**Arc welding robot arm, 6 kg**

**Who and why**
- Small fabrication shops weld brackets and frames in short runs and can't find welders. We sell them a complete cell from our catalogue. It needs a floor-standing six-axis arm.

**Volume and cost**
- 400 arms a year
- Aim: €12,000 to build, without control cabinet, torch and wire feeder

**Performance**
- Payload 6 kg, centred up to 80 mm ahead of the tool face and 50 mm off its axis
- Wire feeder up to 8 kg, carried on the arm
- Reach 1,437 mm, from the vertical axis to the wrist's bending axis
- Speeds: 200°/s on the first three axes, 375°/s on the next two, 550°/s at the tool
- Base swing 300° in all; forearm roll ±150°; tool ±300°
- Repeatability ±0.1 mm
- Mass 170 kg
- Motors 3,400 W in all, on 200 V three-phase

**Must fit**
- Floor: four M16 on 310 x 316 mm; two 12 mm dowels, 326 mm apart, 119 mm ahead of centre
- Pedestal 400 x 400 mm; the arm's base and plugs may overhang its rear by 300 mm
- Tool face: 65 mm pilot, 40 mm bore, six M4 on 54 mm, one 4 mm dowel
- Torch cable up to 35 mm thick, entering the torch through that bore; it must not catch on the work
- Feeder: two rows of three M6, 105 mm apart, 36 mm pitch
- Cabinet leads: two size 16B rectangular connectors that can't be swapped
- Argon at 4 bar, 8 mm hose, switched on the arm

**Use**
- Two shifts a day; spatter, fume and grinding dust; 0 to 45 °C
- Lubricated on site
- No axis drops when power fails
- Keeps its position reference for two years unpowered, and can be re-zeroed in the shop
- To be assessed to ISO 10218-1

---

## What the load asks of each axis

The worst case for the shoulder (J2) is the arm stretched level. With estimated link masses and centres, the moment is 19 kg × 0.30 m + 17 × 0.65 + 10 × 0.95 + 2.5 × 1.34, plus payload 6 × 1.49 and feeder 8 × 0.57. That is 43 kg m, or about 420 N m.

At the wrist bend (J5), the payload's centre lies at most √(204² + 78²) = 218 mm off the axis. That gives 12.9 N m, and the wrist's own weight adds about 1.5.

| Axis | Motor | Ratio | Rated output after losses, N m | Steady load, N m | Speed, °/s |
|---|---|---|---|---|---|
| J1 | 1,000 W | 115 | 420 | none | 225 |
| J2 | 1,300 W | 120 | 595 | 420 | 225 |
| J3 | 750 W | 120 | 229 | about 120 | 225 |
| J4 | 150 W | 46 | 20 | under 18 | 425 |
| J5 | 100 W | 70 | 15.2 | 14.4 | 425 |
| J6 | 100 W | 45 | 9 | 2.9 | 629 |

The motors allow 5,000 rpm. J5 comes closest: 425/6 × 70 = 4,960 rpm.

## Where the cables and motors go

| Question | Chosen | Alternative, and why it loses |
|---|---|---|
| Leads through J1 | Hollow reducer, motor beside it | Motor on the axis, leads looped outside: 300° round a 337 mm drum takes 0.9 m of slack, under the spatter |
| J3 drive | Motor in the elbow | Motor at the shoulder with a rod: saves 3.1 kg × 9.81 × 0.59 m = 18 N m at J2, but adds joints with play |
| Torch cable | Through J4, then beside a one-sided forearm | Over the arm: it swings out as the forearm rolls, and catches |
| J4 reduction | Two spur stages round a hollow shaft | Hollow strain wave unit with over 60 mm of bore: typically over 200 mm across, and priced for far more than 20 N m |
| J5 and J6 motors | In the forearm's root, with belts | At the wrist: the body runs 104 mm back from its flange, across the cable's path |
| Large pieces | Sand castings | Weldments need jigs and stress relief for every arm; 400 a year is few to repay die-casting tools |

The cost aim settles the J4 reduction and the castings.

## Base, shoulder and upper arm

J1's motor drives a 26-tooth pinion and a 92-tooth gear on a 32.5:1 cycloidal reducer. A fixed tube with a 44 mm bore leads the 18 and 12 mm trunks up through it. J2 and J3 have cycloidal reducers of 120:1 with the motor on the axis. The reducers' own bearings carry the links, so the upper arm can be a one-sided closed box without a second bearing.

The base is grey iron: stiff, cheap to cast and not moved by any motor. From the turret outward the castings are A356, since iron would weigh about 2.7 times as much: 49 kg instead of 18 for the turret alone.

A356 is less stiff. Below the shoulder, the turret's tower is a closed box of at least 150 x 49 mm with 7 mm walls, or 6.4 million mm⁴. J2's steady 420 N m bends its 160 mm by 420,000 × 160 / (72,000 × 6,400,000) = 0.00015 rad. That is 0.2 mm at the payload, and the same at each return. How long the arm swings on after a fast turn is to be tested.

J1 to J3 have mechanical stops just outside their ranges. J1's is a soft steel pin of 22 mm in a polyurethane sleeve. The motor's peak of 1,200 N m at 188 mm presses on it with 6.4 kN, 30 mm above its seat: 191 N m / 1,045 mm³ = 183 MPa, well below the yield of S355. Struck at full speed it bends and is renewed, to spare the castings. J3 has a replaceable soft bar, sized to take 65 J as it bends, and J2 has rubber buffers. Whether the buffers stop the loaded arm at full speed must be worked out before release.

## A hollow J4 with little play

The J4 shaft has a 67 mm bore. In it lie a fixed liner of 63 mm bore and the 44 mm torch tube, which leaves 9.5 mm all round for the wrist's 8 mm loom.

Plain spur gears would let the torch rattle as gravity changes side. The last wheel is therefore split, and fourteen springs press its halves on opposite flanks of the pinion: 14 × 31 N × 50.3 mm = 22 N m, above the load. The first stage keeps its small backlash, about 0.05 mm at a torch tip 400 mm off the axis.

## A wrist round a 40 mm bore

J5 is a strain wave unit of 50:1 behind a 30:42 belt. J6's drive passes through that unit's hollow shaft, then three spur gears and a 45:1 hypoid pair, whose ring gear sits round the hollow flange. A strain wave unit with a 40 mm bore would be far wider than the 94 mm wrist. Shims set the hypoid pinion's depth and the ring gear's height.

## Pieces and processes

| Pieces | Material | Process and what it asks |
|---|---|---|
| Base | Cast iron | Cored sand casting, milled; 1.2° draft, 2 mm stock on machined faces |
| Turret, upper arm, elbow, J4 collar, forearm and cover, wrist housing | A356 | The same |
| Gears, countershaft, cross shaft | 16MnCr5 | Turned, hobbed, case-hardened, ground |
| J4 shaft and rear plate, cable tube, tool flange | C45 | Turned; seal and bearing tracks ground |
| Stop pin, stop block | S355 | Turned; milled; left soft |
| Sheet covers, arm panel, service box, front bracket, zero tab, connector and motor plates, J6 shim | DC01; connector plate S235 | Laser, folded where needed; shim ground; edges of connector plate and arm panel broken by hand |
| Clamp rings | C45 | Laser |
| J3 motor cover | 1050-H14 | Spun |
| Caps, J4 and J6 rings, gear case, wrist plate, conduit post | 6061-T6 | Turned, milled or sawn |
| Liner, guides; terminal block | Acetal; phenolic laminate | Turned or milled |
| Torch tube | 6063-T6 | Sawn |
| Other shims, wheel springs | Spring steel | Laser; coiled |
| Battery board | FR4 | Etched, assembled |

Motors, reducers, hypoid pair, bearings, seals, belts and connectors are bought.

## Leads, gas and lost zeros

Two 16B connectors with different inserts and coding pins stand on the base's sloping rear plate. From the turret one harness crosses J2 and J3 in a conduit beside the arm, on the motors' side, held out by a post. Its bends and twist are estimates, to be tested. A valve on the base switches the gas.

Every motor has a brake and an absolute encoder. A lithium cell under the turret's cover feeds the encoders: 9 Ah / 0.36 mA = 25,000 h. Drilled dots that face each other across the joints show which turn a motor is on, and its encoder gives the rest.

## Assembly and service

1. Cable tube, stop pin and connector plate go into the base. The turret, with its J1 reducer, is bolted on from below.
2. The J1 motor and the J2 drive follow, then the upper arm, then the elbow with J3 and the bench-built J4 unit.
3. The forearm, with wrist and belts, is screwed on through the elbow's rear opening. Loom and torch tube go in from the same side.
4. The harness is drawn in, the gears are greased, the covers closed and the zeros set.

The torch tube draws out backward when the loom needs changing. Grease ports serve J1 to J4 and the wrist gears.

## Check against the brief

- **Payload:** steady torque met on J1 to J3 and J6 by the estimated masses. J4, at under 18 of 20 N m, and J5, at 14.4 of 15.2 N m, are to be tested, since the torch cable's drag isn't counted. Above 2 N m at J4 or 0.8 at J5, it needs a stronger drive.
- **Feeder:** six M6 holes as asked; J2 and J3 hold it. A J1 stop impact with the feeder on is to be tested.
- **Reach:** met, 160 + 591 + √(650² + 220²) = 1,437.2 mm. An upper arm of 590 mm between its axes would miss by 0.8 mm.
- **Speeds:** met, 225, 425 and 629°/s.
- **Ranges:** met at the joints, 340° in all, ±170° and ±360°. How long J1's trunks and J4's loom last, twisted 170° each way, is to be tested. J4 to J6 have no hard stops; the controller limits them.
- **Repeatability:** to be tested.
- **Mass:** met; estimated at 149 kg. With an iron turret it would be 180 kg. The 21 kg left must cover the estimate's error, the cables and the grease before any goes into ribs.
- **Power:** met, 3,400 W at 200 V.
- **Floor:** met, four 18 mm holes on 310 x 316 mm and two 12 mm dowel holes 326 mm apart, 119 mm ahead.
- **Tool face:** met, 65 mm pilot, 40 mm bore, six M4 on 54 mm, one 4 mm dowel hole.
- **Connectors:** met, two 16B whose coding pins keep the other's hood off.
- **Gas:** 8 mm ports and a valve, as asked; their pressure rating isn't set yet and must cover 4 bar.
- **Pedestal:** met; the base plate is 358 x 356 mm, and the rear of the base with its plugs overhangs by about 255 mm.
- **Torch cable:** size met, 40 mm bore throughout; whether its free bend between forearm and flange catches on the work is to be tested.
- **Two shifts, spatter, dust, temperature:** to be tested. The conduit loops are the exposed spot. The life of gears, belts and bearings has yet to be calculated.
- **On-site lubrication:** missed at J5, whose strain wave unit has no grease port; J1 to J4 and the wrist gears have ports. The unit's housing and the forearm's hub need a way in and out for grease; whether the belts then stay clean is to be tested.
- **Power failure:** a brake on every axis; holding is to be tested. The brakes' torque isn't stated yet; J2's must hold 420 / 120 = 3.5 N m.
- **Position reference:** 2.9 years by calculation, to be tested; re-zeroing met by the dots, which one motor turn parts by at least 3.7 mm.
- **ISO 10218-1:** to be assessed. The J1 stop is fixed, so a narrower swing relies on the cabinet. The turret needs further threaded bosses for stop screws, so that steel limits that swing too.
- **Cost:** not costed; castings and bought parts are to be priced against the €12,000 first. Sand castings, the spur-geared J4 and laser-cut covers serve it.

The model that follows has neither J1's added stops nor J5's way for grease yet. Both hold up its release, and so does the proof of J2's buffers. Next:

1. Place J1's added stops, and size all its stop screws, their bosses and the turret's tower, in A356, for the most that the bending pin can pass on. With S355 at the top of its tensile range and the touch at the lower edge of the screw's head, that is 1,775 mm³ × 630 MPa / 26 mm = 43 kN, or about 8,100 N m at 188 mm from the axis.
2. Settle with the maker of J5's unit where grease may enter.
3. Work out whether J2's buffers stop the loaded arm at full speed. If not, J2 needs a bending stop like J3's.

design.py (build123d, millimetres) builds the pieces and their assembly, and ends with product, the parts list, where each made piece names the folder of its shop programs. Its other words: bodies: what moves as one, the first standing still; joins: how the copies of a body hold; joints: a tree, each at 0 in the pose drawn; couples: gears, screws, belts and cables; cables: drawn only; order: each copy with the way it comes from, and how far; show: about six seconds of the product at work; stands: false if it is held, hung or bolted down; mounted: what a wall, door or bench holds; yearly: how many are made in a year; spec: the ratings, loads, sizes and flows of such a product; drives: what moves each axis; tools: tool points with their payload. Part 1 of 5:

FILE: design.py
"""Six-axis arc welding robot, 6 kg payload, 1437 mm reach, with a hollow forearm and flange."""

import cmath
import math
from functools import cache
from typing import NamedTuple

from build123d import *


# ---------------------------------------------------------------- axes and general sizes
SHOULDER_X, SHOULDER_Z = 160, 430  # J2 from J1 and the floor
UPPER_ARM_LENGTH = 591  # J2 to J3
ELBOW_RISE = 220  # J3 to the line of J4
FOREARM_LENGTH = 650  # J3 station to J5
WRIST_OFFSET, FLANGE_DROP = 28, 124  # J6 ahead of J5, and the tool face below it
DRAFT = math.tan(math.radians(1.2))  # of all castings
STOCK = 2  # on cast faces that are machined
EDGE = 0.5  # lead-in chamfer
SLIP, PRESS, GEAR_PRESS = 0.02, 0.015, 0.02  # off a pilot; of a small bearing in its seat; of a small gear on its shaft, both ground
CLAMP_GAP = 0.2  # what clamps a bearing ring stands off its own joint by this, so that it bears on the ring
SHIM_T = 0.5  # as drawn; each shim is chosen after measuring its bearings
BACKLASH = 0.025
PITCH = {3: 0.5, 4: 0.7, 5: 0.8, 6: 1, 8: 1.25, 10: 1.5, 12: 1.75, 16: 1.5, 32: 1.5}
CLEARANCE = {3: 3.4, 4: 4.5, 5: 5.5, 6: 6.6, 8: 9, 10: 11}
COUNTERBORE = {3: 6, 4: 8, 5: 9.5, 6: 11, 8: 15, 10: 18}
SOCKET_HEAD = {3: (5.5, 2.5), 4: (7, 3), 5: (8.5, 4), 6: (10, 5), 8: (13, 6), 10: (16, 8), 12: (18, 10)}  # ISO 4762: head, key
BUTTON_HEAD = {3: (5.7, 2), 4: (7.6, 2.5), 5: (9.5, 3)}  # ISO 7380: head, key

# The frames of the links, and the six ways that a face can look.
GROUND = Location()
ARM = Pos(SHOULDER_X, 0, SHOULDER_Z)
ELBOW = ARM * Pos(0, 0, UPPER_ARM_LENGTH)
FOREARM = ELBOW * Pos(0, 0, ELBOW_RISE)
WRIST = FOREARM * Pos(FOREARM_LENGTH, 0, 0)
UP, DOWN, NEAR, FRONT = Location(), Rot(180, 0, 0), Plane.XZ.location, Plane.YZ.location
FAR, REAR = Rot(0, 0, 180) * NEAR, Rot(0, 0, 180) * FRONT


# ---------------------------------------------------------------- outlines, drafted bodies and machined features
# An outline is a list of (x, y, radius) circles, counterclockwise, joined by tangents; a negative radius is hollow.
def corners(*points):
    """The outline of a counterclockwise polygon whose corners (x, y, radius) are rounded."""
    spots, circles = [complex(x, y) for x, y, _ in points], []
    for k, (_, _, radius) in enumerate(points):
        before, after = (1j * d / abs(d) for d in (spots[k] - spots[k - 1], spots[(k + 1) % len(spots)] - spots[k]))
        radius = math.copysign(radius, (after / before).imag)
        centre = spots[k] + radius * (before + after) / (1 + (after / before).real)
        circles.append((centre.real, centre.imag, radius))
    return circles


def oblong(x0, x1, y0, y1, radius):
    return corners((x0, y0, radius), (x1, y0, radius), (x1, y1, radius), (x0, y1, radius))


def disc(d, x=0, y=0):
    return [(x, y, d / 2)]


def arcs(outline, inset=0):
    """The arcs (start, end, centre, radius) of an outline, moved inward by inset; a corner keeps some radius."""
    circles = [(complex(x, y), r) for x, y, r in outline]
    if len(circles) == 1:
        centre, radius = circles[0][0], circles[0][1] - inset
        return [(centre + radius, centre + radius, centre, radius)]
    normals = [(b - a) / abs(b - a) * cmath.exp(1j * math.acos((s - r) / abs(b - a))) for (a, r), (b, s) in zip(circles, circles[1:] + circles[:1])]
    found = []
    for (centre, r), before, after in zip(circles, normals[-1:] + normals[:-1], normals):
        radius = math.copysign(max(math.copysign(1, r) * (r - inset), min(abs(r), 1)), r)
        if abs(radius - r + inset) > 1e-9:
            centre += (radius - r + inset) * (before + after) / (1 + (after / before).real)
        found.append((centre - radius * before, centre - radius * after, centre, radius))
    return found


def loop(outline, inset=0, z=0):
    bends, edges = arcs(outline, inset), []
    point = lambda p: (p.real, p.imag, z)
    if len(bends) == 1:
        return Wire([Edge.make_circle(bends[0][3], Plane(point(bends[0][2])))])
    for (start, end, centre, radius), following in zip(bends, bends[1:] + bends[:1]):
        if radius:
            way = math.copysign(1, radius)
            sweep = way * cmath.phase((end - centre) / (start - centre)) % math.tau
            edges.append(Edge.make_three_point_arc(point(start), point(centre + (start - centre) * cmath.exp(0.5j * way * sweep)), point(end)))
        edges.append(Edge.make_line(point(end), point(following[0])))
    return Wire(edges)


def prism(outline, z0, z1, place=UP):
    return place * Solid.extrude(Face(loop(outline, 0, z0)), (0, 0, z1 - z0))


def tapered(outline, levels, place=UP, ends=(0, 0)):
    """A body through the outline at each (height, inset); ends are the edge radii of its first and last face."""
    body = Solid.make_loft([loop(outline, inset, z) for z, inset in levels], ruled=True)
    for (z, _), radius in zip((levels[0], levels[-1]), ends):
        if radius:
            body = body.fillet(radius, [e for e in body.edges() if all(abs((e @ t).Z - z) < 1e-4 for t in (0, 0.5))])
    return place * body


def drafted(low, high, parting=0, inset=0):
    """Levels from low to high that lean in from the parting."""
    heights = [low, *([parting] if low < parting < high else []), high]
    widest = min(abs(h - parting) for h in heights)
    return [(h, inset + DRAFT * (abs(h - parting) - widest)) for h in heights]


def slab(outline, levels, ends=(0, 0)):
    """A body along y, through an outline in x and z, at each (y, inset)."""
    return tapered(outline, [(-y, inset) for y, inset in levels], NEAR, ends)


def steps(*lands, start=0, bore=False, edge=EDGE):
    """The chain of (radius, z) along lands (diameter, z of its end), with each outer corner chamfered."""
    way, chain = -1 if bore else 1, []
    for k, (d, end) in enumerate(lands):
        for z, other, along in ((start, k - 1, 1), (end, k + 1, -1)):
            drop = way * (d - lands[other][0]) / 2 if 0 <= other < len(lands) else 2 * edge
            size = min(edge, drop, (end - start) / 3) if d else 0
            chain += [(d / 2 - way * size, z), (d / 2, z + along * size)][::along] if size > 0 else [(d / 2, z)]
        start = end
    return [p for k, p in enumerate(chain) if k == 0 or math.dist(p, chain[k - 1]) > 1e-9]


def section(outside, inside=()):
    """The outline between two chains of (radius, z), both rising; a third number rounds that corner."""
    inside = list(inside) or [(0, outside[0][1]), (0, outside[-1][1])]
    return corners(*[(*point, 0)[:3] for point in dict.fromkeys([*outside, *inside[::-1]])])


def turned(outside, inside=()):
    return Solid.revolve(NEAR * Face(loop(section(outside, inside))), 360, Axis.Z)


def spots(frame, way, *points):
    return [frame * Pos(*point) * way for point in points]


def ring(place, d, count=0, start=0, angles=()):
    """Places on a bolt circle."""
    return [place * Pos(d / 2 * math.cos(a), d / 2 * math.sin(a)) for a in map(math.radians, angles or [start + 360 * k / count for k in range(count)])]


def toward(place, other):
    """The place, turned about its z until x points at the other."""
    point = (place.inverse() * other).position
    return place * Rot(0, 0, math.degrees(math.atan2(point.Y, point.X)))


class Cut(NamedTuple):
    """A machined feature; z of its place points out of the metal.
    face: all within an outline, from the place up; island: all round a diameter, likewise. pocket: an outline, down.
    bore and seat (a fit, with its lead-in): a diameter, down, from a cored hole. lead-in: the chamfer alone, on a seat that is bored from its other end.
    drill, ream and tap: holes; cored is then the thickness of a wall that they pass."""

    kind: str
    place: Location
    size: object
    depth: float
    cored: float = 0


def holes(kind, places, size, depth, cored=0):
    return [Cut(kind, place, size, depth, cored) for place in places]


def seen(place, cuts):
    """Features of the product, in the coordinates of the piece that stands at place."""
    return [cut._replace(place=place.inverse() * cut.place) for cut in cuts]


def pilot_hole(cut):
    """Diameter and depth of the drill that makes a hole, or goes before its tap or reamer."""
    if cut.kind == "tap":
        return round((cut.size - PITCH[cut.size]) * 20) / 20, cut.cored + 0.5 if cut.cored else cut.depth + 2 * PITCH[cut.size]
    return (cut.size - 0.2, cut.depth + 1) if cut.kind == "ream" else (cut.size, cut.depth)


def cutter(cut):
    """What a feature takes away."""
    if cut.kind in ("face", "pocket"):
        return prism(cut.size, 0, cut.depth if cut.kind == "face" else -cut.depth, cut.place)
    radius = cut.size / 2
    if cut.kind == "island":
        return cut.place * turned([(radius + 150, 0), (radius + 150, cut.depth)], [(radius, 0), (radius, cut.depth)])
    if cut.kind == "lead-in":
        return cut.place * turned([(radius - EDGE, -2 * EDGE), (radius + EDGE, 0)])
    if cut.kind in ("bore", "seat"):
        mouth = [(radius, -EDGE), (radius + EDGE, 0)] if cut.kind == "seat" else [(radius, 0)]
        return cut.place * turned([(radius, -cut.depth), *mouth])
    d, deep = pilot_hole(cut)
    full = deep if cut.cored else cut.depth
    return cut.place * turned([(0, -deep - d / 2 * math.tan(math.radians(20))), (d / 2, -deep), (d / 2, -full), (radius, -full), (radius, 0)])


def machined(blank, cuts, place=GROUND):
    """A blank with its features: faces first, then bores and pockets, then holes."""
    with BuildPart() as piece:
        add(blank)
        for kinds in (("face", "island"), ("pocket", "bore", "seat"), ("lead-in", "drill", "ream", "tap")):
            if tools := [cutter(cut) for cut in seen(place, cuts) if cut.kind in kinds]:
                add(tools, mode=Mode.SUBTRACT)
    return piece.part


class Screws(NamedTuple):
    """A set of screws on a body: each place is the seat of a head, and grip what the shank passes before the thread takes."""

    body: str
    size: int
    length: int
    grip: float
    places: list
    head: str = "Socket"

    def clear(self, sunk=0, down=0, through=None):
        """Clearance holes from down below the head, with a counterbore if the head is sunk."""
        wells = holes("bore", [p * Pos(0, 0, sunk) for p in self.places], COUNTERBORE[self.size], sunk) if sunk else []
        return wells + holes("drill", [p * Pos(0, 0, -down) for p in self.places], CLEARANCE[self.size], (through or self.grip - down) + 0.5)

    def tapped(self, through=0, depth=0):
        depth = through or depth or self.length - self.grip + 2 * PITCH[self.size]
        return holes("tap", [p * Pos(0, 0, -self.grip) for p in self.places], self.size, depth, through)


class Gear(NamedTuple):
    module: float
    teeth: int
    width: float
    shift: float = 0
    backlash: float = BACKLASH

    @property
    def tip(self):
        return self.module * (self.teeth + 2 + 2 * self.shift)


def centres(a, b):
    return a.module * (a.teeth + b.teeth) / 2


def toothed(gear, z=0):
    """The toothed rim of a spur gear, 20 degrees, from z up, and the room that it takes; a tooth points along x."""
    angle, pitch, tip = math.radians(20), gear.module * gear.teeth / 2, gear.tip / 2
    base, root = pitch * math.cos(angle), tip - 2.25 * gear.module
    involute = lambda r: math.tan(a := math.acos(min(base / r, 1))) - a
    half = lambda r: (math.pi / 2 + 2 * gear.shift * math.tan(angle) - gear.backlash) / gear.teeth + involute(pitch) - involute(r)
    low, step, edges = max(base, root), math.tau / gear.teeth, []
    for k in range(gear.teeth):
        point = lambda r, a: Vector(r * math.cos(a + k * step), r * math.sin(a + k * step), z)
        rising, falling = ([point(r, way * half(r)) for r in (low, low + 0.4 * (tip - low), tip)] for way in (-1, 1))
        edges += [Edge.make_three_point_arc(*rising), Edge.make_three_point_arc(rising[-1], point(tip, 0), falling[-1]), Edge.make_three_point_arc(*falling[::-1])]
        edges += [Edge.make_line(point(root, way * half(low)), point(low, way * half(low))) for way in (-1, 1) if low > root]
        edges += [Edge.make_three_point_arc(point(root, half(low)), point(root, step / 2), point(root, step - half(low)))]
    inner = loop(disc(2 * root - 0.1), 0, z)
    return [Solid.extrude(Face(outer, [inner]), (0, 0, gear.width)) for outer in (Wire(edges), loop(disc(gear.tip + 1), 0, z))]


class Bend(NamedTuple):
    """The middle of a bend in the flat; the flap lies to the right of start to end, and a positive angle folds it up."""

    start: tuple
    end: tuple
    angle: float


class Sheet(NamedTuple):
    place: Location
    thickness: float
    outline: list
    cuts: list = []
    bends: list = []


def allowance(thickness, angle):
    """The flat length of a bend whose inner radius is one thickness."""
    return math.radians(abs(angle)) * 1.38 * thickness


def fold(thickness, bend):
    """The axis of a bend, and the move that takes its flap from the flat into place."""
    start, along = Vector(*bend.start), (Vector(*bend.end) - Vector(*bend.start)).normalized()
    out = along.cross(Vector(0, 0, 1)) * allowance(thickness, bend.angle)
    axis = Axis(start - out / 2 + Vector(0, 0, 2 * thickness if bend.angle > 0 else -thickness), -along * math.copysign(1, bend.angle))
    return axis, Pos(axis.position) * Location((0, 0, 0), axis.direction, abs(bend.angle)) * Pos(-axis.position - out)


def flat(sheet, kinds=("drill", "bore", "pocket", "tap")):
    """The blank of a sheet piece, with its holes."""
    moves, windows = [sheet.place, *(sheet.place * fold(sheet.thickness, b)[1] for b in sheet.bends)], []
    for cut in (c for c in sheet.cuts if c.kind in kinds):
        local = max((move.inverse() * cut.place for move in moves), key=lambda p: abs(p.z_axis.direction.Z))
        windows.append(Pos(0, 0, -local.position.Z) * local * Face(loop(cut.size if cut.kind == "pocket" else disc(cut.size))))
    blank = Face(loop(sheet.outline))
    return blank.cut(*windows).faces()[0] if windows else blank


def folded(sheet):
    t, parts = sheet.thickness, []
    rest = Solid.extrude(flat(sheet), (0, 0, t))
    for bend in sheet.bends:
        start, end = Vector(*bend.start), Vector(*bend.end)
        out = (end - start).normalized().cross(Vector(0, 0, 1)) * (allowance(t, bend.angle) / 2)
        axis, move = fold(t, bend)
        parts.append(move * rest.split(Plane(start + out, z_dir=out), Keep.TOP))
        rest = rest.split(Plane(start - out, z_dir=out), Keep.BOTTOM)
        section = Face(Wire.make_polygon([start - out, end - out, end - out + (0, 0, t), start - out + (0, 0, t)]))
        parts.append(Solid.revolve(section, abs(bend.angle), axis))
    with BuildPart() as piece:
        add([rest, *parts])
    return piece.part


class Motor(NamedTuple):
    """AC servo motor with brake and absolute encoder. The flange's face is z = 0 and the shaft points up."""

    square: int
    flange: int
    bolt_circle: int
    bolt: int
    pilot: int
    pilot_height: float
    body: int
    encoder: int
    ends: tuple  # of the stator, the brake and the encoder, behind the flange's face
    shaft: list  # lands (diameter, end)
    sockets: list  # power, encoder; the lead leaves along x of the place
    watts: int
    torque: float
    grams: int

    @property
    def keyed(self):
        return self.square >= 80

    @property
    def socket_d(self):
        return 16 if self.square >= 100 else 8


def side_socket(turn, across, out, z):
    return Rot(0, 0, turn) * Plane((out, across, z), x_dir=(0, 0, 1), z_dir=(1, 0, 0)).location


J1_MOTOR = Motor(100, 10, 115, 8, 95, 3, 88, 78, (122, 138, 174), [(24, 31), (19 - SLIP, 54)], [side_socket(180, -16, 44, -108), side_socket(180, 0, 39, -156)], 1000, 4.77, 6200)
J2_MOTOR = Motor(130, 12, 145, 8, 110, 6, 118, 102, (122, 146, 180), [(22 - SLIP, 50)], [side_socket(90, v, out, z) * Rot(0, 0, 180) for v, out, z in ((18, 59, -108), (0, 51, -160))], 1300, 6.2, 9000)
J3_MOTOR = Motor(80, 8, 90, 5, 70, 3, 76, 68, (92, 118, 140), [(19 - SLIP, 40)], [side_socket(90, 0, 38, -60) * Rot(0, 0, -90), side_socket(180, 0, 38, -80) * Rot(0, 0, 90)], 750, 2.39, 3100)
J4_MOTOR = Motor(40, 5, 46, 4, 30, 2.5, 38, 36, (76, 92, 106), [(8 - SLIP, 25)], [side_socket(180, 0, 19, z) * Rot(0, 0, -90) for z in (-52, -68)], 150, 0.477, 800)
WRIST_MOTOR = Motor(40, 5, 46, 4, 30, 2.5, 38, 36, (66, 86, 104), [(8 - SLIP, 25)], [Pos(x, 0, -104) * DOWN * Rot(0, 0, 90) for x in (-8, 8)], 100, 0.318, 650)
KEY_WIDTH, KEY_LENGTH, KEYSEAT, KEYWAY = 6, 20, 3.5, 2.8  # DIN 6885 A: depth in the shaft and in the hub
SHAFT_FLAT = 0.5  # under a set screw
EARTH_D, GREASE_LINE_D, GAS_HOSE_D, LUG_T = 3.6, 4, 8, 0.8


class Plug(NamedTuple):
    """A keyed angle plug: its spigot, half its width, its lead, and how far that lies off the motor."""

    spigot: tuple
    half: float
    lead: float
    rise: float


def spigots(d):
    """The outlines of a motor's power socket, which is round, and of its encoder socket, which is longer and narrower: neither takes the other's plug."""
    return ((0, 0, d / 2),), tuple((way * (0.2 * d + 1), 0, 0.3 * d) for way in (-1, 1))


LARGE_SPIGOTS, SMALL_SPIGOTS = spigots(J1_MOTOR.socket_d), spigots(J4_MOTOR.socket_d)
POWER_PLUG, J3_PLUG, SMALL_PLUG = Plug(LARGE_SPIGOTS[0], 10, 11, 12.5), Plug(SMALL_SPIGOTS[0], 7, 8, 6.5), Plug(SMALL_SPIGOTS[0], 6, 4.5, 5)
ENCODER_PLUG, SMALL_ENCODER_PLUG = Plug(LARGE_SPIGOTS[1], 9, 6, 9), SMALL_PLUG._replace(spigot=SMALL_SPIGOTS[1])


class Reducer(NamedTuple):
    """Two-stage cycloidal reducer with its own pair of angular-contact bearings. The case seats on z = 0 and the output looks up."""

    flange_d: int
    flange: int
    body_d: int
    depth: int
    output_d: int
    output_z: int
    ratio: float


J1_REDUCER = Reducer(222, 20, 182, 8, 160, 58, 32.54)
J2_REDUCER = Reducer(190, 18, 160, 40, 140, 30, 120)
J3_REDUCER = Reducer(134, 14, 113, 28, 94, 30, 120)
J1_SLEEVE_D, J1_SLEEVE_BORE, J1_SLEEVE_FLANGE, INPUT_D = 66, 54, 94, 34
O_RING_CORD, PILOT_CORD, SQUEEZE = 2.5, 1.5, 0.2
J1_CARRIER_BORES = [(J1_SLEEVE_D + 0.1, 25.9), (J1_SLEEVE_D + 6.1, 36.1), (J1_SLEEVE_BORE + 2, J1_REDUCER.output_z)]
J1_GREASE_CIRCLE = 80  # of the three ways through the carrier
WAVE_FLANGE_D, WAVE_FLANGE, WAVE_BODY_D, WAVE_DEPTH, WAVE_RATIO = 84, 7, 64, 28.5, 50  # hollow strain wave unit, size 17
WAVE_OUTPUT_D, WAVE_OUTPUT_Z, WAVE_SHAFT_D, WAVE_BORE, WAVE_INPUT_D, WAVE_INPUT_Z = 54, 20, 24, 19, 32, -35.5
WAVE_NOSE = WAVE_OUTPUT_Z - 4  # the end of its housing
HYPOID_RATIO = 45
B688, B6900, B7000, HK1010 = (8, 16, 5), (10, 22, 6), (10, 26, 8), (10, 14, 10)  # bore, outside, width
NEEDLE_BEARING_BORE, NEEDLE_BEARING_OD, NEEDLE_BEARING_L = HK1010
NEEDLE_BEARING_NEEDLE, NEEDLE_BEARING_N, NEEDLE_BEARING_WALL = 1.5, 18, 0.5
J4_BEARING, J6_BEARING, LOCK_NUT, LOCK_NUT_PITCH = (90, 115, 13), (60, 76, 8), (10, 18, 4), 0.75
TAB_WASHER_D, TAB_WASHER_T, TAB_WIDTH, TAB_DEPTH = 21, 1, 3, 1.5  # DIN 5406 MB0, and the keyway for its inner tab
J1_SEAL, J4_SEAL, J4_REAR_SEAL, J6_SEAL, J6_TOP_SEAL, CROSS_SEAL = (50, 72, 8), (100, 120, 8), (95, 110, 6), (65, 80, 7), (45, 55, 4), (12, 22, 5)
FEEDER_GLAND_THREAD, CLIP_FOOT, SPACER_LENGTH = 32, 18, 14
TRUNK_D, SIGNAL_TRUNK_D, HARNESS_D, LOOM_D, CONDUIT_D, CONDUIT_BORE = 18, 12, 14, 8, 25, 19
BEND_RADIUS = 3.3  # of cables, in diameters
ENTRY_HEIGHT, ENTRY_SOCKET = 17, 12  # of the split frames in which the conduit ends
SWIVEL_HEIGHT, SWIVEL_LANDS = 25, ((30, 4), (35, 9), (30, ENTRY_HEIGHT))  # of the socket that turns in the elbow's frame

# ---------------------------------------------------------------- base
PLATE_X, PLATE_Y, PLATE_Z0, PLATE_Z1, FOOT = 179, 178, 8, 25, 76
ANCHOR_X, ANCHOR_Y, ANCHOR_D, DOWEL_X, DOWEL_Y = 155, 158, 18, 119, 163  # four M16 anchors and two 12 mm dowels
DRUM_D, DRUM_TOP, BASE_WALL = 337, 180, 8
BOX_REAR, BOX_TOP, BOX_KNEE, BOX_SLOPE = -345, 160, 53, 30
BOX_PLAN = corners((-360, -161, 4), (-192, -161, 8), (-176, -125, 8), (-60, -125, 4), (-60, 125, 4), (-176, 125, 8), (-192, 161, 8), (-360, 161, 4))
BASE_DECK_Z0, BASE_DECK_Z1, BASE_HUB_Z, J1_CARRIER_Z, BASE_MOUTH_D = 76, 88, 74, 92, 250
TUBE_SEAT_D, TUBE_PRESS, TUBE_BORE, TUBE_TOP = 52, 0.08, 44, 210
KNEE_X = BOX_REAR + DRAFT * (BOX_KNEE - PLATE_Z0)
SLOPE = Plane((KNEE_X, 0, BOX_KNEE), x_dir=(math.sin(math.radians(BOX_SLOPE)), 0, math.cos(math.radians(BOX_SLOPE))), z_dir=(-math.cos(math.radians(BOX_SLOPE)), 0, math.sin(math.radians(BOX_SLOPE)))).location
BOX_PROFILE = corners((BOX_REAR, PLATE_Z0, 0), (0, PLATE_Z0, 0), (0, 200, 0), (KNEE_X + (200 - BOX_KNEE) * math.tan(math.radians(BOX_SLOPE)), 200, 0), (KNEE_X, BOX_KNEE, 6))
PANEL_T, PANEL_Y, SKIRT_ANGLE = 4, 157, BOX_SLOPE - math.degrees(math.atan(DRAFT))
SKIRT_LINE = PANEL_T * math.tan(math.radians(SKIRT_ANGLE / 2)) - allowance(PANEL_T, SKIRT_ANGLE) / 2
SKIRT_BEND = Bend((SKIRT_LINE, PANEL_Y), (SKIRT_LINE, -PANEL_Y), -SKIRT_ANGLE)
SKIRT = SLOPE * fold(PANEL_T, SKIRT_BEND)[1]
CONNECTORS = spots(SLOPE, UP, (61, 110, PANEL_T), (61, -8, PANEL_T))  # size 16B: holes 103 x 32, cut-out 86 x 35
# The far one is for power and the near one for signals. Their inserts differ, and two coding pins on each keep the other's hood off, either way round
POWER_CODING, SIGNAL_CODING, CODING_PIN_D, CODING_PIN_LENGTH = [(33, 11), (33, -11)], [(33, 11), (-33, 11)], 4, 10
HOOD_SEAT, LEVER_PIN = 29, 16
HOOD = corners((-46, 20, 5), (46, 20, 5), (46, 50, 20), (28, 108, 6), (-36, 108, 6), (-46, 70, 6))
HOOD_ENTRY = Pos(-43, 0, 86) * Rot(0, -72, 0)
LEVER = [(LEVER_PIN, 20, 7), (53, 50, 5), (46, 55, 4), (14, 44, 4)]
LEVER_BAR, LEVER_GRIP = oblong(48, 57, 45, 55, 3), Pos(52, 0, 50) * NEAR
TERMINAL = SLOPE * Pos(56, -112, PANEL_T)
UNIONS = spots(SKIRT, UP, (-21, -70, PANEL_T), (-21, 110, PANEL_T))
VALVE, VALVE_PORT = Pos(-251, -12, BOX_TOP), Pos(0, 0, 18) * NEAR
VALVE_HOSES = spots(UP, UP, (0, -5, 0), (0, 5, 0))  # in and out
SERVICE_BOX_AT, SERVICE_X, SERVICE_Y, SERVICE_HEIGHT, SERVICE_T = (-243, 86), 33, 60, 11, 1.5
TRUNK_CLIPS = [Pos(-180, 44, PLATE_Z0 + BASE_WALL) * Rot(0, 0, -115), Pos(-185, -8, PLATE_Z0 + BASE_WALL) * Rot(0, 0, 90)]  # power and signal; they keep the twist of J1 off the connectors
J1_NIPPLE = SKIRT * Pos(-21, -25, PANEL_T)
STOP_CIRCLE, STOP_PIN_D, STOP_SLEEVE_D, STOP_WELL_D, STOP_BOSS_D = 376, 22, 34, 42, 58
STOP_FLOOR_Z, STOP_WELL_Z = 112, 146
STOP_PIN = Pos(-STOP_CIRCLE / 2, 0, STOP_FLOOR_Z)

# ---------------------------------------------------------------- turret
DISC_D, DISC_Z0, DISC_Z1, DISC_GROOVE_Z = 378, 182, 204, 191
J1_GAP, J1_GAP_D = 3.5, 300  # the drum's rim is faced, and outside this diameter the disc above it is cut back to the gap, flash and all
J1_SEAT_Z, J1_BOSS_D, J1_ROOM_D, J1_ROOM_TOP, J1_CEILING, J1_MOTOR_Z = 150, 230, 158, 194, 208, 228
J1_WHEEL, J1_PINION, J1_GEAR_Z = Gear(1.5, 92, 14), Gear(1.5, 26, 16), 174
J1_MOTOR_AT = Pos(0, centres(J1_WHEEL, J1_PINION), J1_MOTOR_Z) * DOWN
J1_REDUCER_AT = Pos(0, 0, J1_SEAT_Z) * DOWN
DECK_Z, DECK_FRONT, TURRET_FLOOR = 268, -54, 194
DUCT_NEAR, DUCT_FAR, DUCT_FRONT, REAR_ROOM_D = -162, 123, 143, 376
DUCT = corners((-99, 203, 4), (DUCT_FRONT, 203, 4), (DUCT_FRONT, 272, 4), (88, 290, 10), (-42, 269, 10), (-99, 269, 4))
DECK_RISE = corners((-40, 235, 4), (126, 235, 4), (126, 274, 4), (88, 287, 10), (-40, 266, 4))
TOWER = corners((-44, 250, 5), (150, 250, 5), (200, 430, 20), (186, 560, 20), (104, 566, 24), (-2, 326, 16), (-42, 326, 8))
HUMP = oblong(-43, 72, 245, 327, 8)
NECK = corners((95, 183, 5), (201, 183, 3), (248, 340, 20), (200, 410, 10), (95, 410, 5))
NECK_STEPS = [corners((148, 205, 5), (192, 205, 5), (243, 360, 5), (181, 360, 5)), corners((150, 185, 5), (194, 185, 5), (248, 346, 12), (232, 372, 5), (219, 372, 5))]
BUTTRESS = corners((62, 184, 5), (180, 184, 5), (232, 335, 12), (205, 356, 12), (62, 338, 8))
STRUT_NEAR = -85
STRUT = corners((-46, 255, 4), (-36, 255, 4), (-21, 298, 20), (53, 426, 10), (56, 458, 3), (-8, 352, 4), (-43, 352, 4))
WALL_RIB = corners((60, 265, 4), (82, 265, 4), (82, 420, 4), (58, 420, 4))
RIB_HOLES = spots(GROUND, NEAR, (69, -62, 326), (69, -62, 351))  # for a cable clip
WALL_LUG = corners((25, 385, 3), (58, 385, 3), (58, 448, 3), (24, 448, 3))
FAR_RIB = corners((-46, 195, 4), (45, 195, 4), (45, 270, 20), (-8, 352, 4), (-43, 352, 4))
MOTOR_WELL = oblong(-58, 60, 30, 157, 8)
EYES = spots(GROUND, UP, (-26, -64, 348), (-26, 170, 348))
REAR_BUFFER = Pos(-20, -126, 275)
FRONT_BUFFER = Pos(DUCT_FRONT, DUCT_NEAR, 234) * Rot(0, 0, -math.degrees(math.atan(DRAFT))) * Pos(0, 46, 0)
FRONT_BUFFER_LENGTH = 52  # the upper arm meets it just past the end of its range
J2_BARREL_D, J2_SEAT_Y, J2_ROOM_Y, J2_MOTOR_Y = 204, -66, -16, 6
J2_REDUCER_AT, J2_MOTOR_AT = ARM * Pos(0, J2_SEAT_Y, 0) * NEAR, ARM * Pos(0, J2_MOTOR_Y, 0) * NEAR * Rot(0, 0, 180)
TURRET_ENTRY, TURRET_WINDOW = Pos(108, DUCT_FAR - 1, 240) * FAR, oblong(-24, 24, -19, 19, 12)  # the plugs pass the window
TURRET_ENTRY_WAYS = [(8, 0, CONDUIT_BORE), (-14, 7, POWER_PLUG.lead), (-14, -8, ENCODER_PLUG.lead)]
TURRET_BLOCK, TURRET_BLOCK_SIZE = Pos(-140, 0, TURRET_FLOOR), (34, 92, 62)
BOARD, BOARD_SIZE, BOARD_HOLES, STANDOFF = Pos(-100, 74, TURRET_FLOOR) * Rot(0, 0, 180), (40, 56, 1.6), (16, 24), 8
BOARD_CORNER, BOARD_HOLE_D = 2, 3.2
BATTERY, CELL_D, CELL_LENGTH = Pos(-106, -106, TURRET_FLOOR) * Rot(0, 0, 45), 26, 50  # size C, where no lead lies over it
CELL_AT = Pos(0, 0, 2 + CELL_D / 2) * NEAR
COVER_T = 2
# The leads of the J1 motor turn into the turret through a split block, which fills a notch in the wall of the motor's well, under the top cover
WELL_ENTRY, WELL_ENTRY_HALF, WELL_ENTRY_DEPTH, WELL_ENTRY_BEND = Pos(-61, 75.5, DECK_Z), 26, 38, 3
WELL_ENTRY_WAYS = [(4.5, -3, POWER_PLUG.lead), (8, 12, ENCODER_PLUG.lead)]

# ---------------------------------------------------------------- upper arm, from J2
ARM_INNER, ARM_PARTING, ARM_FLOOR, ARM_OUTER, ARM_WALL = -93, -104, -138, -153, 9
ARM_OUTLINE = [(0, 0, 86), (770, 300, -740), (0, UPPER_ARM_LENGTH, 75), (877, 275, 1000)]
ARM_SLOPE = 22  # of the flanks, over their depth
HUB_TOP, CAP_TOP, HUB_FLOOR = -139, -150, -118
SHOULDER_FLANGE_D, SHOULDER_HUB_D, SHOULDER_CAP_D, SHOULDER_MOUTH_D = 220, 154, 150, 132
ELBOW_FLANGE_D, ELBOW_HUB_D, ELBOW_CAP_D, ELBOW_MOUTH_D = 168, 134, 130, 112
BOW_X, BOW_Z, BOW_R, BOW_LOW, BOW_HIGH = 850, 292, 900, 7.5, -10  # the panel's middle line, and the angles at which its ramps begin
ARM_PANEL_HALF, RAMP_ANGLE, RAMP_LOW, RAMP_HIGH = 41, 11, 64, 59
CORE_HOLES, CORE_HOLE_D = (3.6, -8), 44  # under the panel, at these angles of the bow; round and small, so that the arm stays a closed box. The lower one passes the post's screw
CLAMP_RING_T = 3  # the rings keep the heads of the output screws from sinking into the casting
HUB_FLOORS, HUB_TOPS = ([hub * Pos(0, y, 0) * NEAR for hub in (ARM, ELBOW)] for y in (HUB_FLOOR, HUB_TOP))
# Two set screws in the flanks of each hub stand in a groove of its cap's spigot; the notch for prising the cap off also vents it
CAP_SPIGOT, CAP_PLAY, CAP_GROOVE_WIDTH, CAP_GROOVE_DEPTH, CAP_SCREW_DEPTH, CAP_SCREW = 12, 0.2, 5.4, 1.5, 6.5, (5, 12)
CAP_SCREW_TIPS = [top * Rot(0, 0, turn) * Pos((mouth - CAP_PLAY) / 2 - CAP_GROOVE_DEPTH, 0, -CAP_SCREW_DEPTH) * FRONT for top, mouth in zip(HUB_TOPS, (SHOULDER_MOUTH_D, ELBOW_MOUTH_D)) for turn in (0, 180)]
ARM_PANEL_AT = ARM * Pos(0, ARM_FLOOR, 0) * NEAR


def on_bow(angle, out=0, along=0):
    """A point by the panel's middle line: at an angle below its crown, out behind it and along its tangent, upward."""
    point = complex(BOW_X, BOW_Z) + complex(-BOW_R - out, along) * cmath.exp(1j * math.radians(angle))
    return point.real, point.imag


def bow_band(half, low, high, radius):
    """An outline that follows the panel, with straight ends."""
    ends = corners((*on_bow(BOW_LOW, half, -low), radius), (*on_bow(BOW_LOW, -half, -low), radius), (*on_bow(BOW_LOW, -half), 0), (*on_bow(BOW_LOW, half), 0))[:2]
    tops = corners((*on_bow(BOW_HIGH, -half, high), radius), (*on_bow(BOW_HIGH, half, high), radius), (*on_bow(BOW_HIGH, half), 0), (*on_bow(BOW_HIGH, -half), 0))[:2]
    return [*ends, (BOW_X, BOW_Z, half - BOW_R), *tops, (BOW_X, BOW_Z, BOW_R + half)]


RAMP_BENDS = [Bend(on_bow(BOW_LOW, ARM_PANEL_HALF, -2), on_bow(BOW_LOW, -ARM_PANEL_HALF, -2), RAMP_ANGLE), Bend(on_bow(BOW_HIGH, -ARM_PANEL_HALF, 2), on_bow(BOW_HIGH, ARM_PANEL_HALF, 2), RAMP_ANGLE)]
RAMPS = [ARM_PANEL_AT * fold(COVER_T, bend)[1] for bend in RAMP_BENDS]
SADDLES = [RAMPS[0] * Pos(*on_bow(BOW_LOW, 0, 15 - RAMP_LOW), COVER_T) * Rot(0, 0, BOW_LOW), RAMPS[1] * Pos(*on_bow(BOW_HIGH, 0, RAMP_HIGH - 11), COVER_T) * Rot(0, 0, BOW_HIGH + 180)]
POST_X, POST_Z, POST_D, POST_LENGTH, POST_SUNK = -48, 235, 25, 320, 2  # it holds the conduit beyond the motors and the far lifting eye
POST = ARM * Pos(POST_X, ARM_INNER - POST_SUNK, POST_Z) * FAR
HOLDER, HOLDER_RISE, HOLDER_HALF, HOLDER_OUTLET = POST * Pos(0, 0, POST_LENGTH), 24, 22, 17
# The stop block of J3 is a bar of soft steel. Its foot lies in a pocket of the arm's inner face, and its head meets the elbow's two yellow buffers. Its neck bears the motor's 5 kN unharmed.
# Struck at full speed it bends at 9 kN, takes the 65 J in 3.5 degrees, and is renewed
STOP_RADIUS, STOP_HEAD, STOP_NECK, STOP_FOOT = 122, (40, 24), (18, 22), (34, 70)  # widths and lengths
STOP_HEIGHT, STOP_SUNK, STOP_CLEAR = 19, 9, 0.5  # head and neck stand clear of the arm
STOP_SEAT_T = 14  # of the arm's wall under the foot
STOP_PLAY = 0.1  # off each side and the end of the foot, in its pocket
STOP_FOOT_Y = -STOP_HEAD[1] / 2 - STOP_NECK[1]  # where the foot begins
STOP_END_Y = STOP_FOOT_Y - STOP_FOOT[1]
STOP_BLOCK = ELBOW * Pos(0, ARM_INNER - STOP_SUNK, -STOP_RADIUS) * FAR
STOP_SIDE = [(STOP_FOOT[0] / 2 - STOP_PLAY, STOP_END_Y + STOP_PLAY, 5.5), (STOP_FOOT[0] / 2 - STOP_PLAY, STOP_FOOT_Y - SLIP, 1), (STOP_NECK[0] / 2, STOP_FOOT_Y - SLIP, 6.5),
             (STOP_NECK[0] / 2, -STOP_HEAD[1] / 2, 6.5), (STOP_HEAD[0] / 2, -STOP_HEAD[1] / 2, 4), (STOP_HEAD[0] / 2, STOP_HEAD[1] / 2, 5.5)]

# ---------------------------------------------------------------- elbow, from J3
ELBOW_NEAR, ELBOW_FAR, ELBOW_REAR, ELBOW_FRONT, ELBOW_WALL = -80, 92, -138, 158, 7
ELBOW_BOX = corners((ELBOW_REAR - 2 * STOCK, -65, 12), (10, -65, 5), (10, 97, 5), (ELBOW_REAR - 2 * STOCK, 97, 5))
ELBOW_NECK = corners((-36, 66, 24), (58, -37, 24), (ELBOW_FRONT + 4, 67, 24), (ELBOW_FRONT + 4, 196, 24), (94, 196, 24))
NECK_LEVELS = [(ELBOW_NEAR + 0.5, 21), (-60, 1.3), (0, 0), (64, 1.4), (84, 21)]
ELBOW_HUMP = corners((20, 105, 5), (100, 105, 5), (100, 163, 5), (36, 163, 10), (12, 140, 6))
FIN_FAR, J4_RIB_Z = 71, 64  # the fin's outer face; the top of the rib on the J4 barrel, above its axis
ELBOW_FIN = corners((34, 150, 4), (114, 150, 4), (114, 244, 4), (62, 244, 4), (60, 186, 50), (34, 160, 4))
FEEDER_PADS, FEEDER_PAD_Z, J4_PAD_Z = (-127, -22), 101, 90
ELBOW_ROOF = corners((-100, -100, 0), (110, -100, 0), (110, 58, 0), (76, 91.4, 6), (0, 93, 0), (-64, 91.6, 6), (-100, 56, 0))  # across, between the pads
J3_BARREL_D, J3_BARREL_Y, J3_SEAT_Y, J3_ROOM_Y, J3_MOTOR_Y, J3_WINDOW_D = 164, -85, -66, -27, -14, 124
J3_REDUCER_AT, J3_MOTOR_AT = ELBOW * Pos(0, J3_SEAT_Y, 0) * NEAR, ELBOW * Pos(0, J3_MOTOR_Y, 0) * NEAR
J4_REAR, J4_REAR_D, J4_REAR_BORE, COLLAR_D = 74, 110, 90, 168
J4_BARREL = [(J4_REAR_D / 2, J4_REAR - STOCK), (J4_REAR_D / 2, 109), (64, 113), (COLLAR_D / 2, 150), (COLLAR_D / 2, ELBOW_FRONT + STOCK)]
SQUARE_COVER = ELBOW * Pos(81, NECK_LEVELS[0][0], 96) * NEAR * Rot(0, 0, 45)
YELLOW_PLUGS, YELLOW_D = spots(ELBOW, NEAR, (40, ELBOW_NEAR, 116), (117, ELBOW_NEAR, 32)), 26  # the stops of J3: polyurethane over the heads of two M10 screws
NIPPLES = spots(ELBOW, NEAR, (112, -81, 52), (-97, ELBOW_NEAR, -37))
ELBOW_BUFFER = ELBOW * Pos(-106, ELBOW_NEAR, 60) * NEAR  # flat, so that the stop block passes; it closes a hole that a feeder's bracket may use
REAR_COVER = ELBOW * Pos(ELBOW_REAR, 6, 16) * REAR
REAR_GLAND = REAR_COVER * Pos(6, 33, COVER_T)
ELBOW_ENTRY, ELBOW_WINDOW_D = ELBOW * Pos(-106, ELBOW_FAR, -5) * FAR, 38  # the plugs pass the window
# The plug block stands on two bosses of the J3 barrel, with its plugs just inside the rear opening
ELBOW_BLOCK, ELBOW_BLOCK_SIZE, ELBOW_BLOCK_FOOT, BLOCK_BOSS_D = ELBOW * Pos(-100, -36, 17) * REAR, (34, 92, 20), 10, 14
BLOCK_BOSSES = spots(ELBOW_BLOCK, UP, (0, -38, 0), (0, 38, 0))
J3_COVER_AT, J3_COVER_D, J3_COVER_FLANGE, J3_COVER_HEIGHT, J3_COVER_T = ELBOW * Pos(0, ELBOW_FAR, 0) * FAR, 122, 158, 40, 1.5
J3_COVER_PLACE = J3_COVER_AT * Pos(0, 0, J3_COVER_HEIGHT - J3_COVER_T) * DOWN
J3_COVER_DEPTH = J3_COVER_HEIGHT - J3_COVER_T
J3_COVER_PROFILE = [[(0, -t), (J3_COVER_D / 2 - J3_COVER_T + t, -t, 5 + t), (J3_COVER_D / 2 - J3_COVER_T + t, J3_COVER_DEPTH - t, 4.5 - t), (J3_COVER_FLANGE / 2, J3_COVER_DEPTH - t)] for t in (J3_COVER_T, 0)]


def on_j4(x, z=0, y=0):
    """A place that looks forward, by the line of J4."""
    return FOREARM * Pos(x, y, z) * FRONT


# ---------------------------------------------------------------- J4 unit, along the line of J4
# The wheel is in two halves. The rear one is screwed to the shaft. The setting wheel floats on its nose, behind the inner shim, and springs between the two press them on opposite flanks
# of the pinion with 22 N m, more than the load's weight asks: the mesh has no play, whatever its runout, and nothing is set by hand.
# The first stage leaves 0.4 minutes of arc: 0.05 at a torch's tip 400 off the axis.
J4_WHEEL, J4_PINION = Gear(1, 128, 5.4, -0.3, backlash=0.075), Gear(1, 12, 12, 0.3)  # each half is cut thin, so that it never binds; the springs take up the play
J4_COUNTER, J4_MOTOR_GEAR = Gear(0.8, 82, 8, -0.5), Gear(0.8, 19, 10, 0.5)
J4_HUB_D, J4_HUB, J4_PINION_BORE = 14, 6.5, 8  # of the motor's pinion
COUNTER_Z = -centres(J4_WHEEL, J4_PINION)
J4_MOTOR_Z = COUNTER_Z - centres(J4_COUNTER, J4_MOTOR_GEAR)
CASE_REAR, CASE_FLOOR, J4_PINION_X, J4_SHAFT_X, J4_BEARING_X = 137, 146, 160, 172, 175
J4_WHEEL_X, J4_WEB_X, J4_SPLIT_X = 161, 167, 170  # the rear half begins, the screws seat, and the halves meet, one within the other
J4_SPLIT_D, J4_NOSE_D, J4_RUNNING, J4_FLOAT = 117, 94, 0.03, 0.05  # the setting wheel's two bores, its play on the nose, and its room at each face
SPRING_COUNT, SPRING_CIRCLE, SPRING_D, SPRING_WIRE, SPRING_COILS, SPRING_FREE, SPRING_FITTED = 14, 100.6, 3.6, 0.7, 8, 13.5, 11  # 31 N each
SPRING_POCKET, SPRING_SEAT = (14.3, 4.6, 1.9), 0.13  # half of each spring lies in either wheel; the pocket's round corners hold it this far off the end
J4_SETTING_X, J4_FLOOR_X, J4_SHIM_X = J4_SHAFT_X - J4_WHEEL.width, J4_SHAFT_X + 0.5, J4_BEARING_X - SHIM_T
J4_LANDS = (98, 108)  # of the bearings' inner and outer rings, where a shim gives each pair a nip of 0.03
J4_PLATE_D, J4_PLATE_T, J4_ROOM_D, J4_BOLT_CIRCLE = 140, 2.5, 132, 78  # the rear plate shuts the gears in with their grease
COLLAR_FRONT, J4_RING_FRONT, FOREARM_REAR, J4_BORE, J4_SPIGOT_D, J4_SPIGOT = 203, 214, 217, 67, 92, 4
J4_RING_X = J4_BEARING_X + 2 * J4_BEARING[2]
J4_RELIEF = 0.3  # the shaft's shoulder stands off the forearm, which seats on the spigot's end alone, where the screws are
J4_MOTOR_AT = on_j4(CASE_REAR, J4_MOTOR_Z)
GEAR_CASE = [(0, COUNTER_Z, 39), (-32, -127, 7), (32, -127, 7)]
CHIN, CHIN_FRONT = corners((-52, -158, 18), (52, -158, 18), (52, -50, 5), (-52, -50, 5)), 168
BRACKET_X, BRACKET_Y, BRACKET_T, TERMINAL_BLOCK_Z = CHIN_FRONT + SPACER_LENGTH, 54, 2, -98  # a bracket and an insulating block for the welding cable, which is left out
ZERO_TAB_X, ZERO_TAB_Y = 183, -83
BRACKET_AT, BRACKET_HOLES_Y = on_j4(BRACKET_X, -118), (-44, 44)
ZERO_TAB = FOREARM * Pos(ZERO_TAB_X, ZERO_TAB_Y, 0) * NEAR
TORCH_TUBE_D, TORCH_TUBE_WALL, TORCH_TUBE_X = 44, 2, (71, 356)
TORCH_BORE = TORCH_TUBE_D - 2 * TORCH_TUBE_WALL
TUBE_SCREW, TUBE_SCREW_TIP = (4, 8), FOREARM * Pos(TORCH_TUBE_X[1] - 3, TORCH_TUBE_D / 2, 0) * FAR  # with this set screw eased and the rear guide off, the tube draws out backward, and the loom's plugs pass
LINER_D, LINER_BORE, LINER_LENGTH, LINER_FLANGE_D, LINER_FLANGE = 66, 63, 99, 88, 5  # a bell-mouthed liner keeps the loom off every edge from the gear case to the forearm
LOOM_R, LOOM_ANGLE = 26.3, 22  # where the wrist's loom lies by the torch tube, from straight below

# ---------------------------------------------------------------- forearm, along the line of J4
RIM_Y, FOREARM_PARTING, BEAM_FAR, ROOT_FAR, ROOT_FRONT, FOREARM_WALL = -100, -88, -54, 56, 360, 6
HUB_R, BEAM_ANGLE, HUB_FAR = 48, 10, -55
ROOT_TOP, ROOT_BOTTOM = 100, -53


def rim(rear):
    """The outline of the forearm's side and its cover."""
    return [(rear + 8, ROOT_BOTTOM + 8, 8), (290, ROOT_BOTTOM + 22, 22), (340, -20, -28), (FOREARM_LENGTH, 0, HUB_R), (356, ROOT_TOP - 40, 40), (rear + 24, ROOT_TOP - 24, 24)]


BEAM = corners((225, ROOT_BOTTOM, 5), (300, ROOT_BOTTOM, 20), (470, -18, 20), (556, -30, 5), (556, 63, 5), (359, ROOT_TOP - 1, 40), (225, ROOT_TOP - 1, 24))
ROOT = corners((FOREARM_REAR - 5, ROOT_BOTTOM - 1, 8), (300, ROOT_BOTTOM - 1, 20), (ROOT_FRONT + 2, -42, 5), (ROOT_FRONT + 2, ROOT_TOP + 1, 5), (FOREARM_REAR - 5, ROOT_TOP + 1, 26))
COVER_TOP, LOBE_TOP, COVER_WALL, COVER_SEAT = -131.5, -124, 4, -108
COVER_BAND = [(FOREARM_REAR + 9, 39, 8), (FOREARM_LENGTH, 0, HUB_R - 1), (356, ROOT_TOP - 40, 39), (FOREARM_REAR + 25, ROOT_TOP - 24, 23)]
COVER_GROOVE, COVER_GROOVE_DEPTH = [(398, 44.5, 4), (608, 7.5, 4)], 1.2
COVER_SCREW_SPOTS = [(230, 84), (361, 91), (536, 60), (689, -9), (523, -18), (352, 14), (303, -34), (227, -42)]
COVER_NOTCH_ANGLES = [135, 85, 80, -13, -98, -98, -15, 225]  # the way that the notch of each screw opens
J5_SEAT_Y = -70
WAVE_AT = WRIST * Pos(0, J5_SEAT_Y, 0) * FAR
BELT_PITCH, BELT_WIDTH, PULLEY_WIDTH, MOTOR_PULLEY, J5_PULLEY = 3, 6, 9.5, 30, 42
BELT_LAND, BELT_BACK = 0.38, 0.8  # inside and outside the pitch line
J5_BELT_TEETH, J6_BELT_TEETH, J5_BELT_Y, J6_BELT_Y, MOTOR_PLATE_T = 260, 292, -110.75, -121.25, 3
GUIDE = FOREARM * Pos(504, BEAM_FAR, 74) * FAR * Rot(0, 0, BEAM_ANGLE)
# A window in the root's far wall lies over the four plugs of the wrist motors
FAR_PAD = 2

FAR_COVER, FAR_WINDOW, FAR_COVER_OUTLINE = FOREARM * Pos(291, ROOT_FAR + FAR_PAD, 54) * FAR, oblong(-47, 47, -28, 28, 12), oblong(-59, 59, -39, 39, 6)
LOOM_CLIPS = [on_j4(CASE_REAR - SPACER_LENGTH) * DOWN * Rot(0, 0, -LOOM_ANGLE) * Pos(0, 80, 0), FOREARM * Pos(276, ROOT_FAR - FOREARM_WALL, 14) * NEAR * Rot(0, 0, 90)]  # each side of J4


def belt_span(teeth, small, large):
    """The distance between two pulleys that a belt asks."""
    step, span = (large - small) * BELT_PITCH / math.tau, teeth * BELT_PITCH / 2
    for _ in range(20):
        lean = math.asin(step / span)
        span = ((teeth - (small + large) / 2) * BELT_PITCH / 2 - step * lean) / math.cos(lean)
    return span


def along_beam(span, y):
    """A place that looks at the viewer, span behind J5 on the beam's middle line."""
    return WRIST * Pos(-span * math.cos(math.radians(BEAM_ANGLE)), y, span * math.sin(math.radians(BEAM_ANGLE))) * NEAR


J5_SPAN, J6_SPAN = belt_span(J5_BELT_TEETH, MOTOR_PULLEY, J5_PULLEY), belt_span(J6_BELT_TEETH, MOTOR_PULLEY, MOTOR_PULLEY)
WRIST_MOTORS_AT = [along_beam(J5_SPAN, RIM_Y), along_beam(J6_SPAN, RIM_Y)]
WRIST_ROTOR_TURNS = [Rot(0, 0, BEAM_ANGLE * (teeth / MOTOR_PULLEY - 1)) for teeth in (J5_PULLEY, MOTOR_PULLEY)]  # the grooves take the belt's teeth
J5_PULLEY_AT = along_beam(0, J5_BELT_Y)
SMALL_PULLEYS_AT = [along_beam(J5_SPAN, J5_BELT_Y) * WRIST_ROTOR_TURNS[0], along_beam(J6_SPAN, J6_BELT_Y) * WRIST_ROTOR_TURNS[1], along_beam(0, J6_BELT_Y)]

# ---------------------------------------------------------------- wrist, from J5
J6_SPUR, J6_IDLER = Gear(1, 20, 6), Gear(1, 62, 6)
IDLER_Z = -centres(J6_SPUR, J6_IDLER)
PINION_Z = 2 * IDLER_Z
PLATE_OUTER, PLATE_SEAT, WRIST_JOINT, SPUR_Y, WRIST_FLOOR, WRIST_FAR = -53, 3, -42, -35, -34, -25
# The hypoid pinion's thrust, 960 N at most, goes into a preloaded pair of angular-contact bearings of 2.6 kN static each; its shim sets the pinion's depth.
PINION_TEETH_Y, PINION_RELIEF_Y, PINION_SHIM_Y, PINION_LAND = (14, 28), 22, 37, 20
SPUR_HUB = 6.5  # short of the bearing beside it, which only steadies the pinion
PINION_BEARING_Y = PINION_SHIM_Y + SHIM_T
PINION_NUT_Y = PINION_BEARING_Y + 2 * B7000[2]
PINION_END, PINION_FACE = PINION_NUT_Y + TAB_WASHER_T + LOCK_NUT[2] + 1.5, PINION_NUT_Y - CLAMP_GAP
PINION_CAP_SIZE, PINION_CAP_HOLES = (19, 17, 10), (13.5, 11.5)  # half its width and height, and its thickness
WRIST_D, WRIST_TOP, WRIST_BOTTOM, WRIST_CAP_D, WRIST_CAP_Y, END_CAP_D = 94, -62, -101, 36, -57, 24
WRIST_SIDE = [(0, 0, 46), (0, IDLER_Z, 43), (-18, WRIST_BOTTOM + 12.5, 12), (22, WRIST_BOTTOM + 12.5, 12), (34, -62, 10)]
FLANGE_BORE, FLANGE_BOLT_CIRCLE, J6_SHIM_T, J6_RING_Z, RING_GEAR_D = 40, 54, 2, -120, 76  # the shim is ground to set the ring gear's height
FLANGE_DOWEL_ANGLE, J6_RING_TOP = 14, WRIST_BOTTOM - J6_SHIM_T - CLAMP_GAP
J6_BEARING_Z = WRIST_BOTTOM - J6_SHIM_T - J6_BEARING[2]


def on_j6(z):
    return WRIST * Pos(WRIST_OFFSET, 0, z)


def on_wrist(y, z=0, x=0):
    return WRIST * Pos(x, y, z) * NEAR


RING_GEAR_AT = on_j6(WRIST_BOTTOM - J6_SHIM_T)
PINION_CAP = on_wrist(PINION_NUT_Y, PINION_Z) * DOWN


# ---------------------------------------------------------------- screws, dowels and plugs
def motor_screws(body, motor, place, length):
    return Screws(body, motor.bolt, length, motor.flange, ring(place * Pos(0, 0, -motor.flange) * DOWN, motor.bolt_circle, 4, 45))


def shaft_end(motor, place, above=0):
    return place * Pos(0, 0, motor.shaft[-1][1] + above)


# Socket screws are class 12.9. Every screw and set screw is set with thread locker, and every plug, gland and fitting with thread sealant.
SCREWS = {
    "connector plate": Screws("base", 5, 12, PANEL_T, [*spots(SLOPE, UP, *[(u, y, PANEL_T) for u in (14, 108) for y in (-149, 149)], (115, -55, PANEL_T), (115, 55, PANEL_T)), *spots(SKIRT, UP, *[(-32, y, PANEL_T) for y in (-146, 20, 146)])], "Button"),
    "connectors": Screws("base", 4, 10, 5, [c * Pos(u, v, 5) for c in CONNECTORS for u in (-51.5, 51.5) for v in (-16, 16)]),
    "terminal": Screws("base", 4, 10, 5, spots(TERMINAL, UP, (-31, 0, 5), (17, 0, 5))),
    "earth studs": Screws("base", 4, 10, 0, spots(SLOPE, UP, (100, -85, PANEL_T), (84, -70, PANEL_T)), "Button"),
    "base earth": Screws("base", 4, 6, LUG_T, [Pos(-42, 0, BASE_HUB_Z - LUG_T) * Rot(0, 180, 0)], "Button"),
    "trunk clips": Screws("base", 5, 10, 2, [clip * Pos(-CLIP_FOOT, 0, 2) for clip in TRUNK_CLIPS], "Button"),
    "bottom cover": Screws("base", 4, 8, COVER_T, ring(Pos(0, 0, PLATE_Z0 - COVER_T) * DOWN, 266, 6), "Button"),
    "valve": Screws("base", 4, 16, 8, spots(VALVE, UP, (-20, 22, 8), (20, 22, 8))),
    "service box": Screws("base", 4, 8, SERVICE_T, spots(Pos(*SERVICE_BOX_AT, BOX_TOP + SERVICE_HEIGHT + SERVICE_T), UP, *[(x, y, 0) for x in (-23, 23) for y in (-50, 50)]), "Button"),
    "J1 carrier": Screws("base", 10, 35, J1_CARRIER_Z - BASE_HUB_Z, ring(Pos(0, 0, BASE_HUB_Z) * DOWN, 120, 9)),
    "J1 case": Screws("turret", 10, 40, J1_REDUCER.flange, ring(J1_REDUCER_AT * Pos(0, 0, J1_REDUCER.flange), 204, 8, 22.5)),
    "J1 centre gear": Screws("J1 centre gear", 6, 16, 7, ring(Pos(0, 0, J1_GEAR_Z + 7), 80, 6)),
    "J1 motor": motor_screws("turret", J1_MOTOR, J1_MOTOR_AT, 25),
    "J1 shaft": Screws("J1 rotor", 6, 16, 4, [shaft_end(J1_MOTOR, J1_MOTOR_AT, 4)]),
    "J1 stop": Screws("turret", 12, 20, 0, [Pos(STOP_CIRCLE / 2, 0, DISC_Z0 + 2) * DOWN]),
    "top cover": Screws("turret", 5, 10, COVER_T, [*ring(Pos(0, 0, DECK_Z + COVER_T), 360, angles=(141, 189, 237)), *spots(Pos(DECK_FRONT - 10, 0, DECK_Z + COVER_T), UP, (0, -152, 0), (0, -20, 0), (0, 115, 0))], "Button"),
    "side cover": Screws("turret", 5, 10, COVER_T, spots(Pos(0, DUCT_NEAR - COVER_T, 0), NEAR, (-89, 0, 257), (-89, 0, 213), (69, 0, 275), (46, 0, 213), (134, 0, 263), (134, 0, 213)), "Button"),
    "turret entry": Screws("turret", 4, 25, ENTRY_HEIGHT, spots(TURRET_ENTRY, UP, *[(x, y, ENTRY_HEIGHT) for x in (-27, 27) for y in (-21, 21)])),
    "well entry": Screws("turret", 4, 30, 21, spots(WELL_ENTRY, UP, *[(-3.5, y, 21 - WELL_ENTRY_DEPTH) for y in (-20.5, 20.5)])),
    "front buffer": Screws("turret", 6, 16, 6, spots(FRONT_BUFFER, FRONT, (6, -18, 14), (6, 18, 14))),
    "turret block": Screws("turret", 4, 12, 5, spots(TURRET_BLOCK, UP, (8, -41, 5), (8, 41, 5))),
    "board": Screws("turret", 3, 6, BOARD_SIZE[2], spots(BOARD, UP, *[(x * BOARD_HOLES[0], y * BOARD_HOLES[1], STANDOFF + BOARD_SIZE[2]) for x in (-1, 1) for y in (-1, 1)]), "Button"),
    "turret earth": Screws("turret", 4, 6, LUG_T, [Pos(-112, -30, TURRET_FLOOR + LUG_T) * Rot(0, 0, 90)], "Button"),
    "battery": Screws("turret", 3, 8, 2, spots(BATTERY, UP, (20, -14, 2), (20, 14, 2)), "Button"),
    "J2 case": Screws("turret", 8, 35, J2_REDUCER.flange, ring(J2_REDUCER_AT * Pos(0, 0, J2_REDUCER.flange), 176, 12, 15)),
    "J2 motor": motor_screws("turret", J2_MOTOR, J2_MOTOR_AT, 25),
    "J2 shaft": Screws("J2 rotor", 6, 30, 16, [shaft_end(J2_MOTOR, J2_MOTOR_AT, 16)]),
    "J2 output": Screws("upper arm", 10, 40, 22 + CLAMP_RING_T, ring(HUB_FLOORS[0] * Pos(0, 0, CLAMP_RING_T), 104, 12, 90)),
    "J3 output": Screws("upper arm", 8, 35, 22 + CLAMP_RING_T, ring(HUB_FLOORS[1] * Pos(0, 0, CLAMP_RING_T), 70, 9, 90)),
    "saddles": Screws("upper arm", 5, 16, 4 + COVER_T, [s * Pos(x, 0, 4) for s in SADDLES for x in (-18, 18)], "Button"),
    "stop block": Screws("upper arm", 6, 25, 12.5, spots(STOP_BLOCK, UP, (0, STOP_FOOT_Y - 16, 12.5), (0, STOP_END_Y + 12, 12.5))),
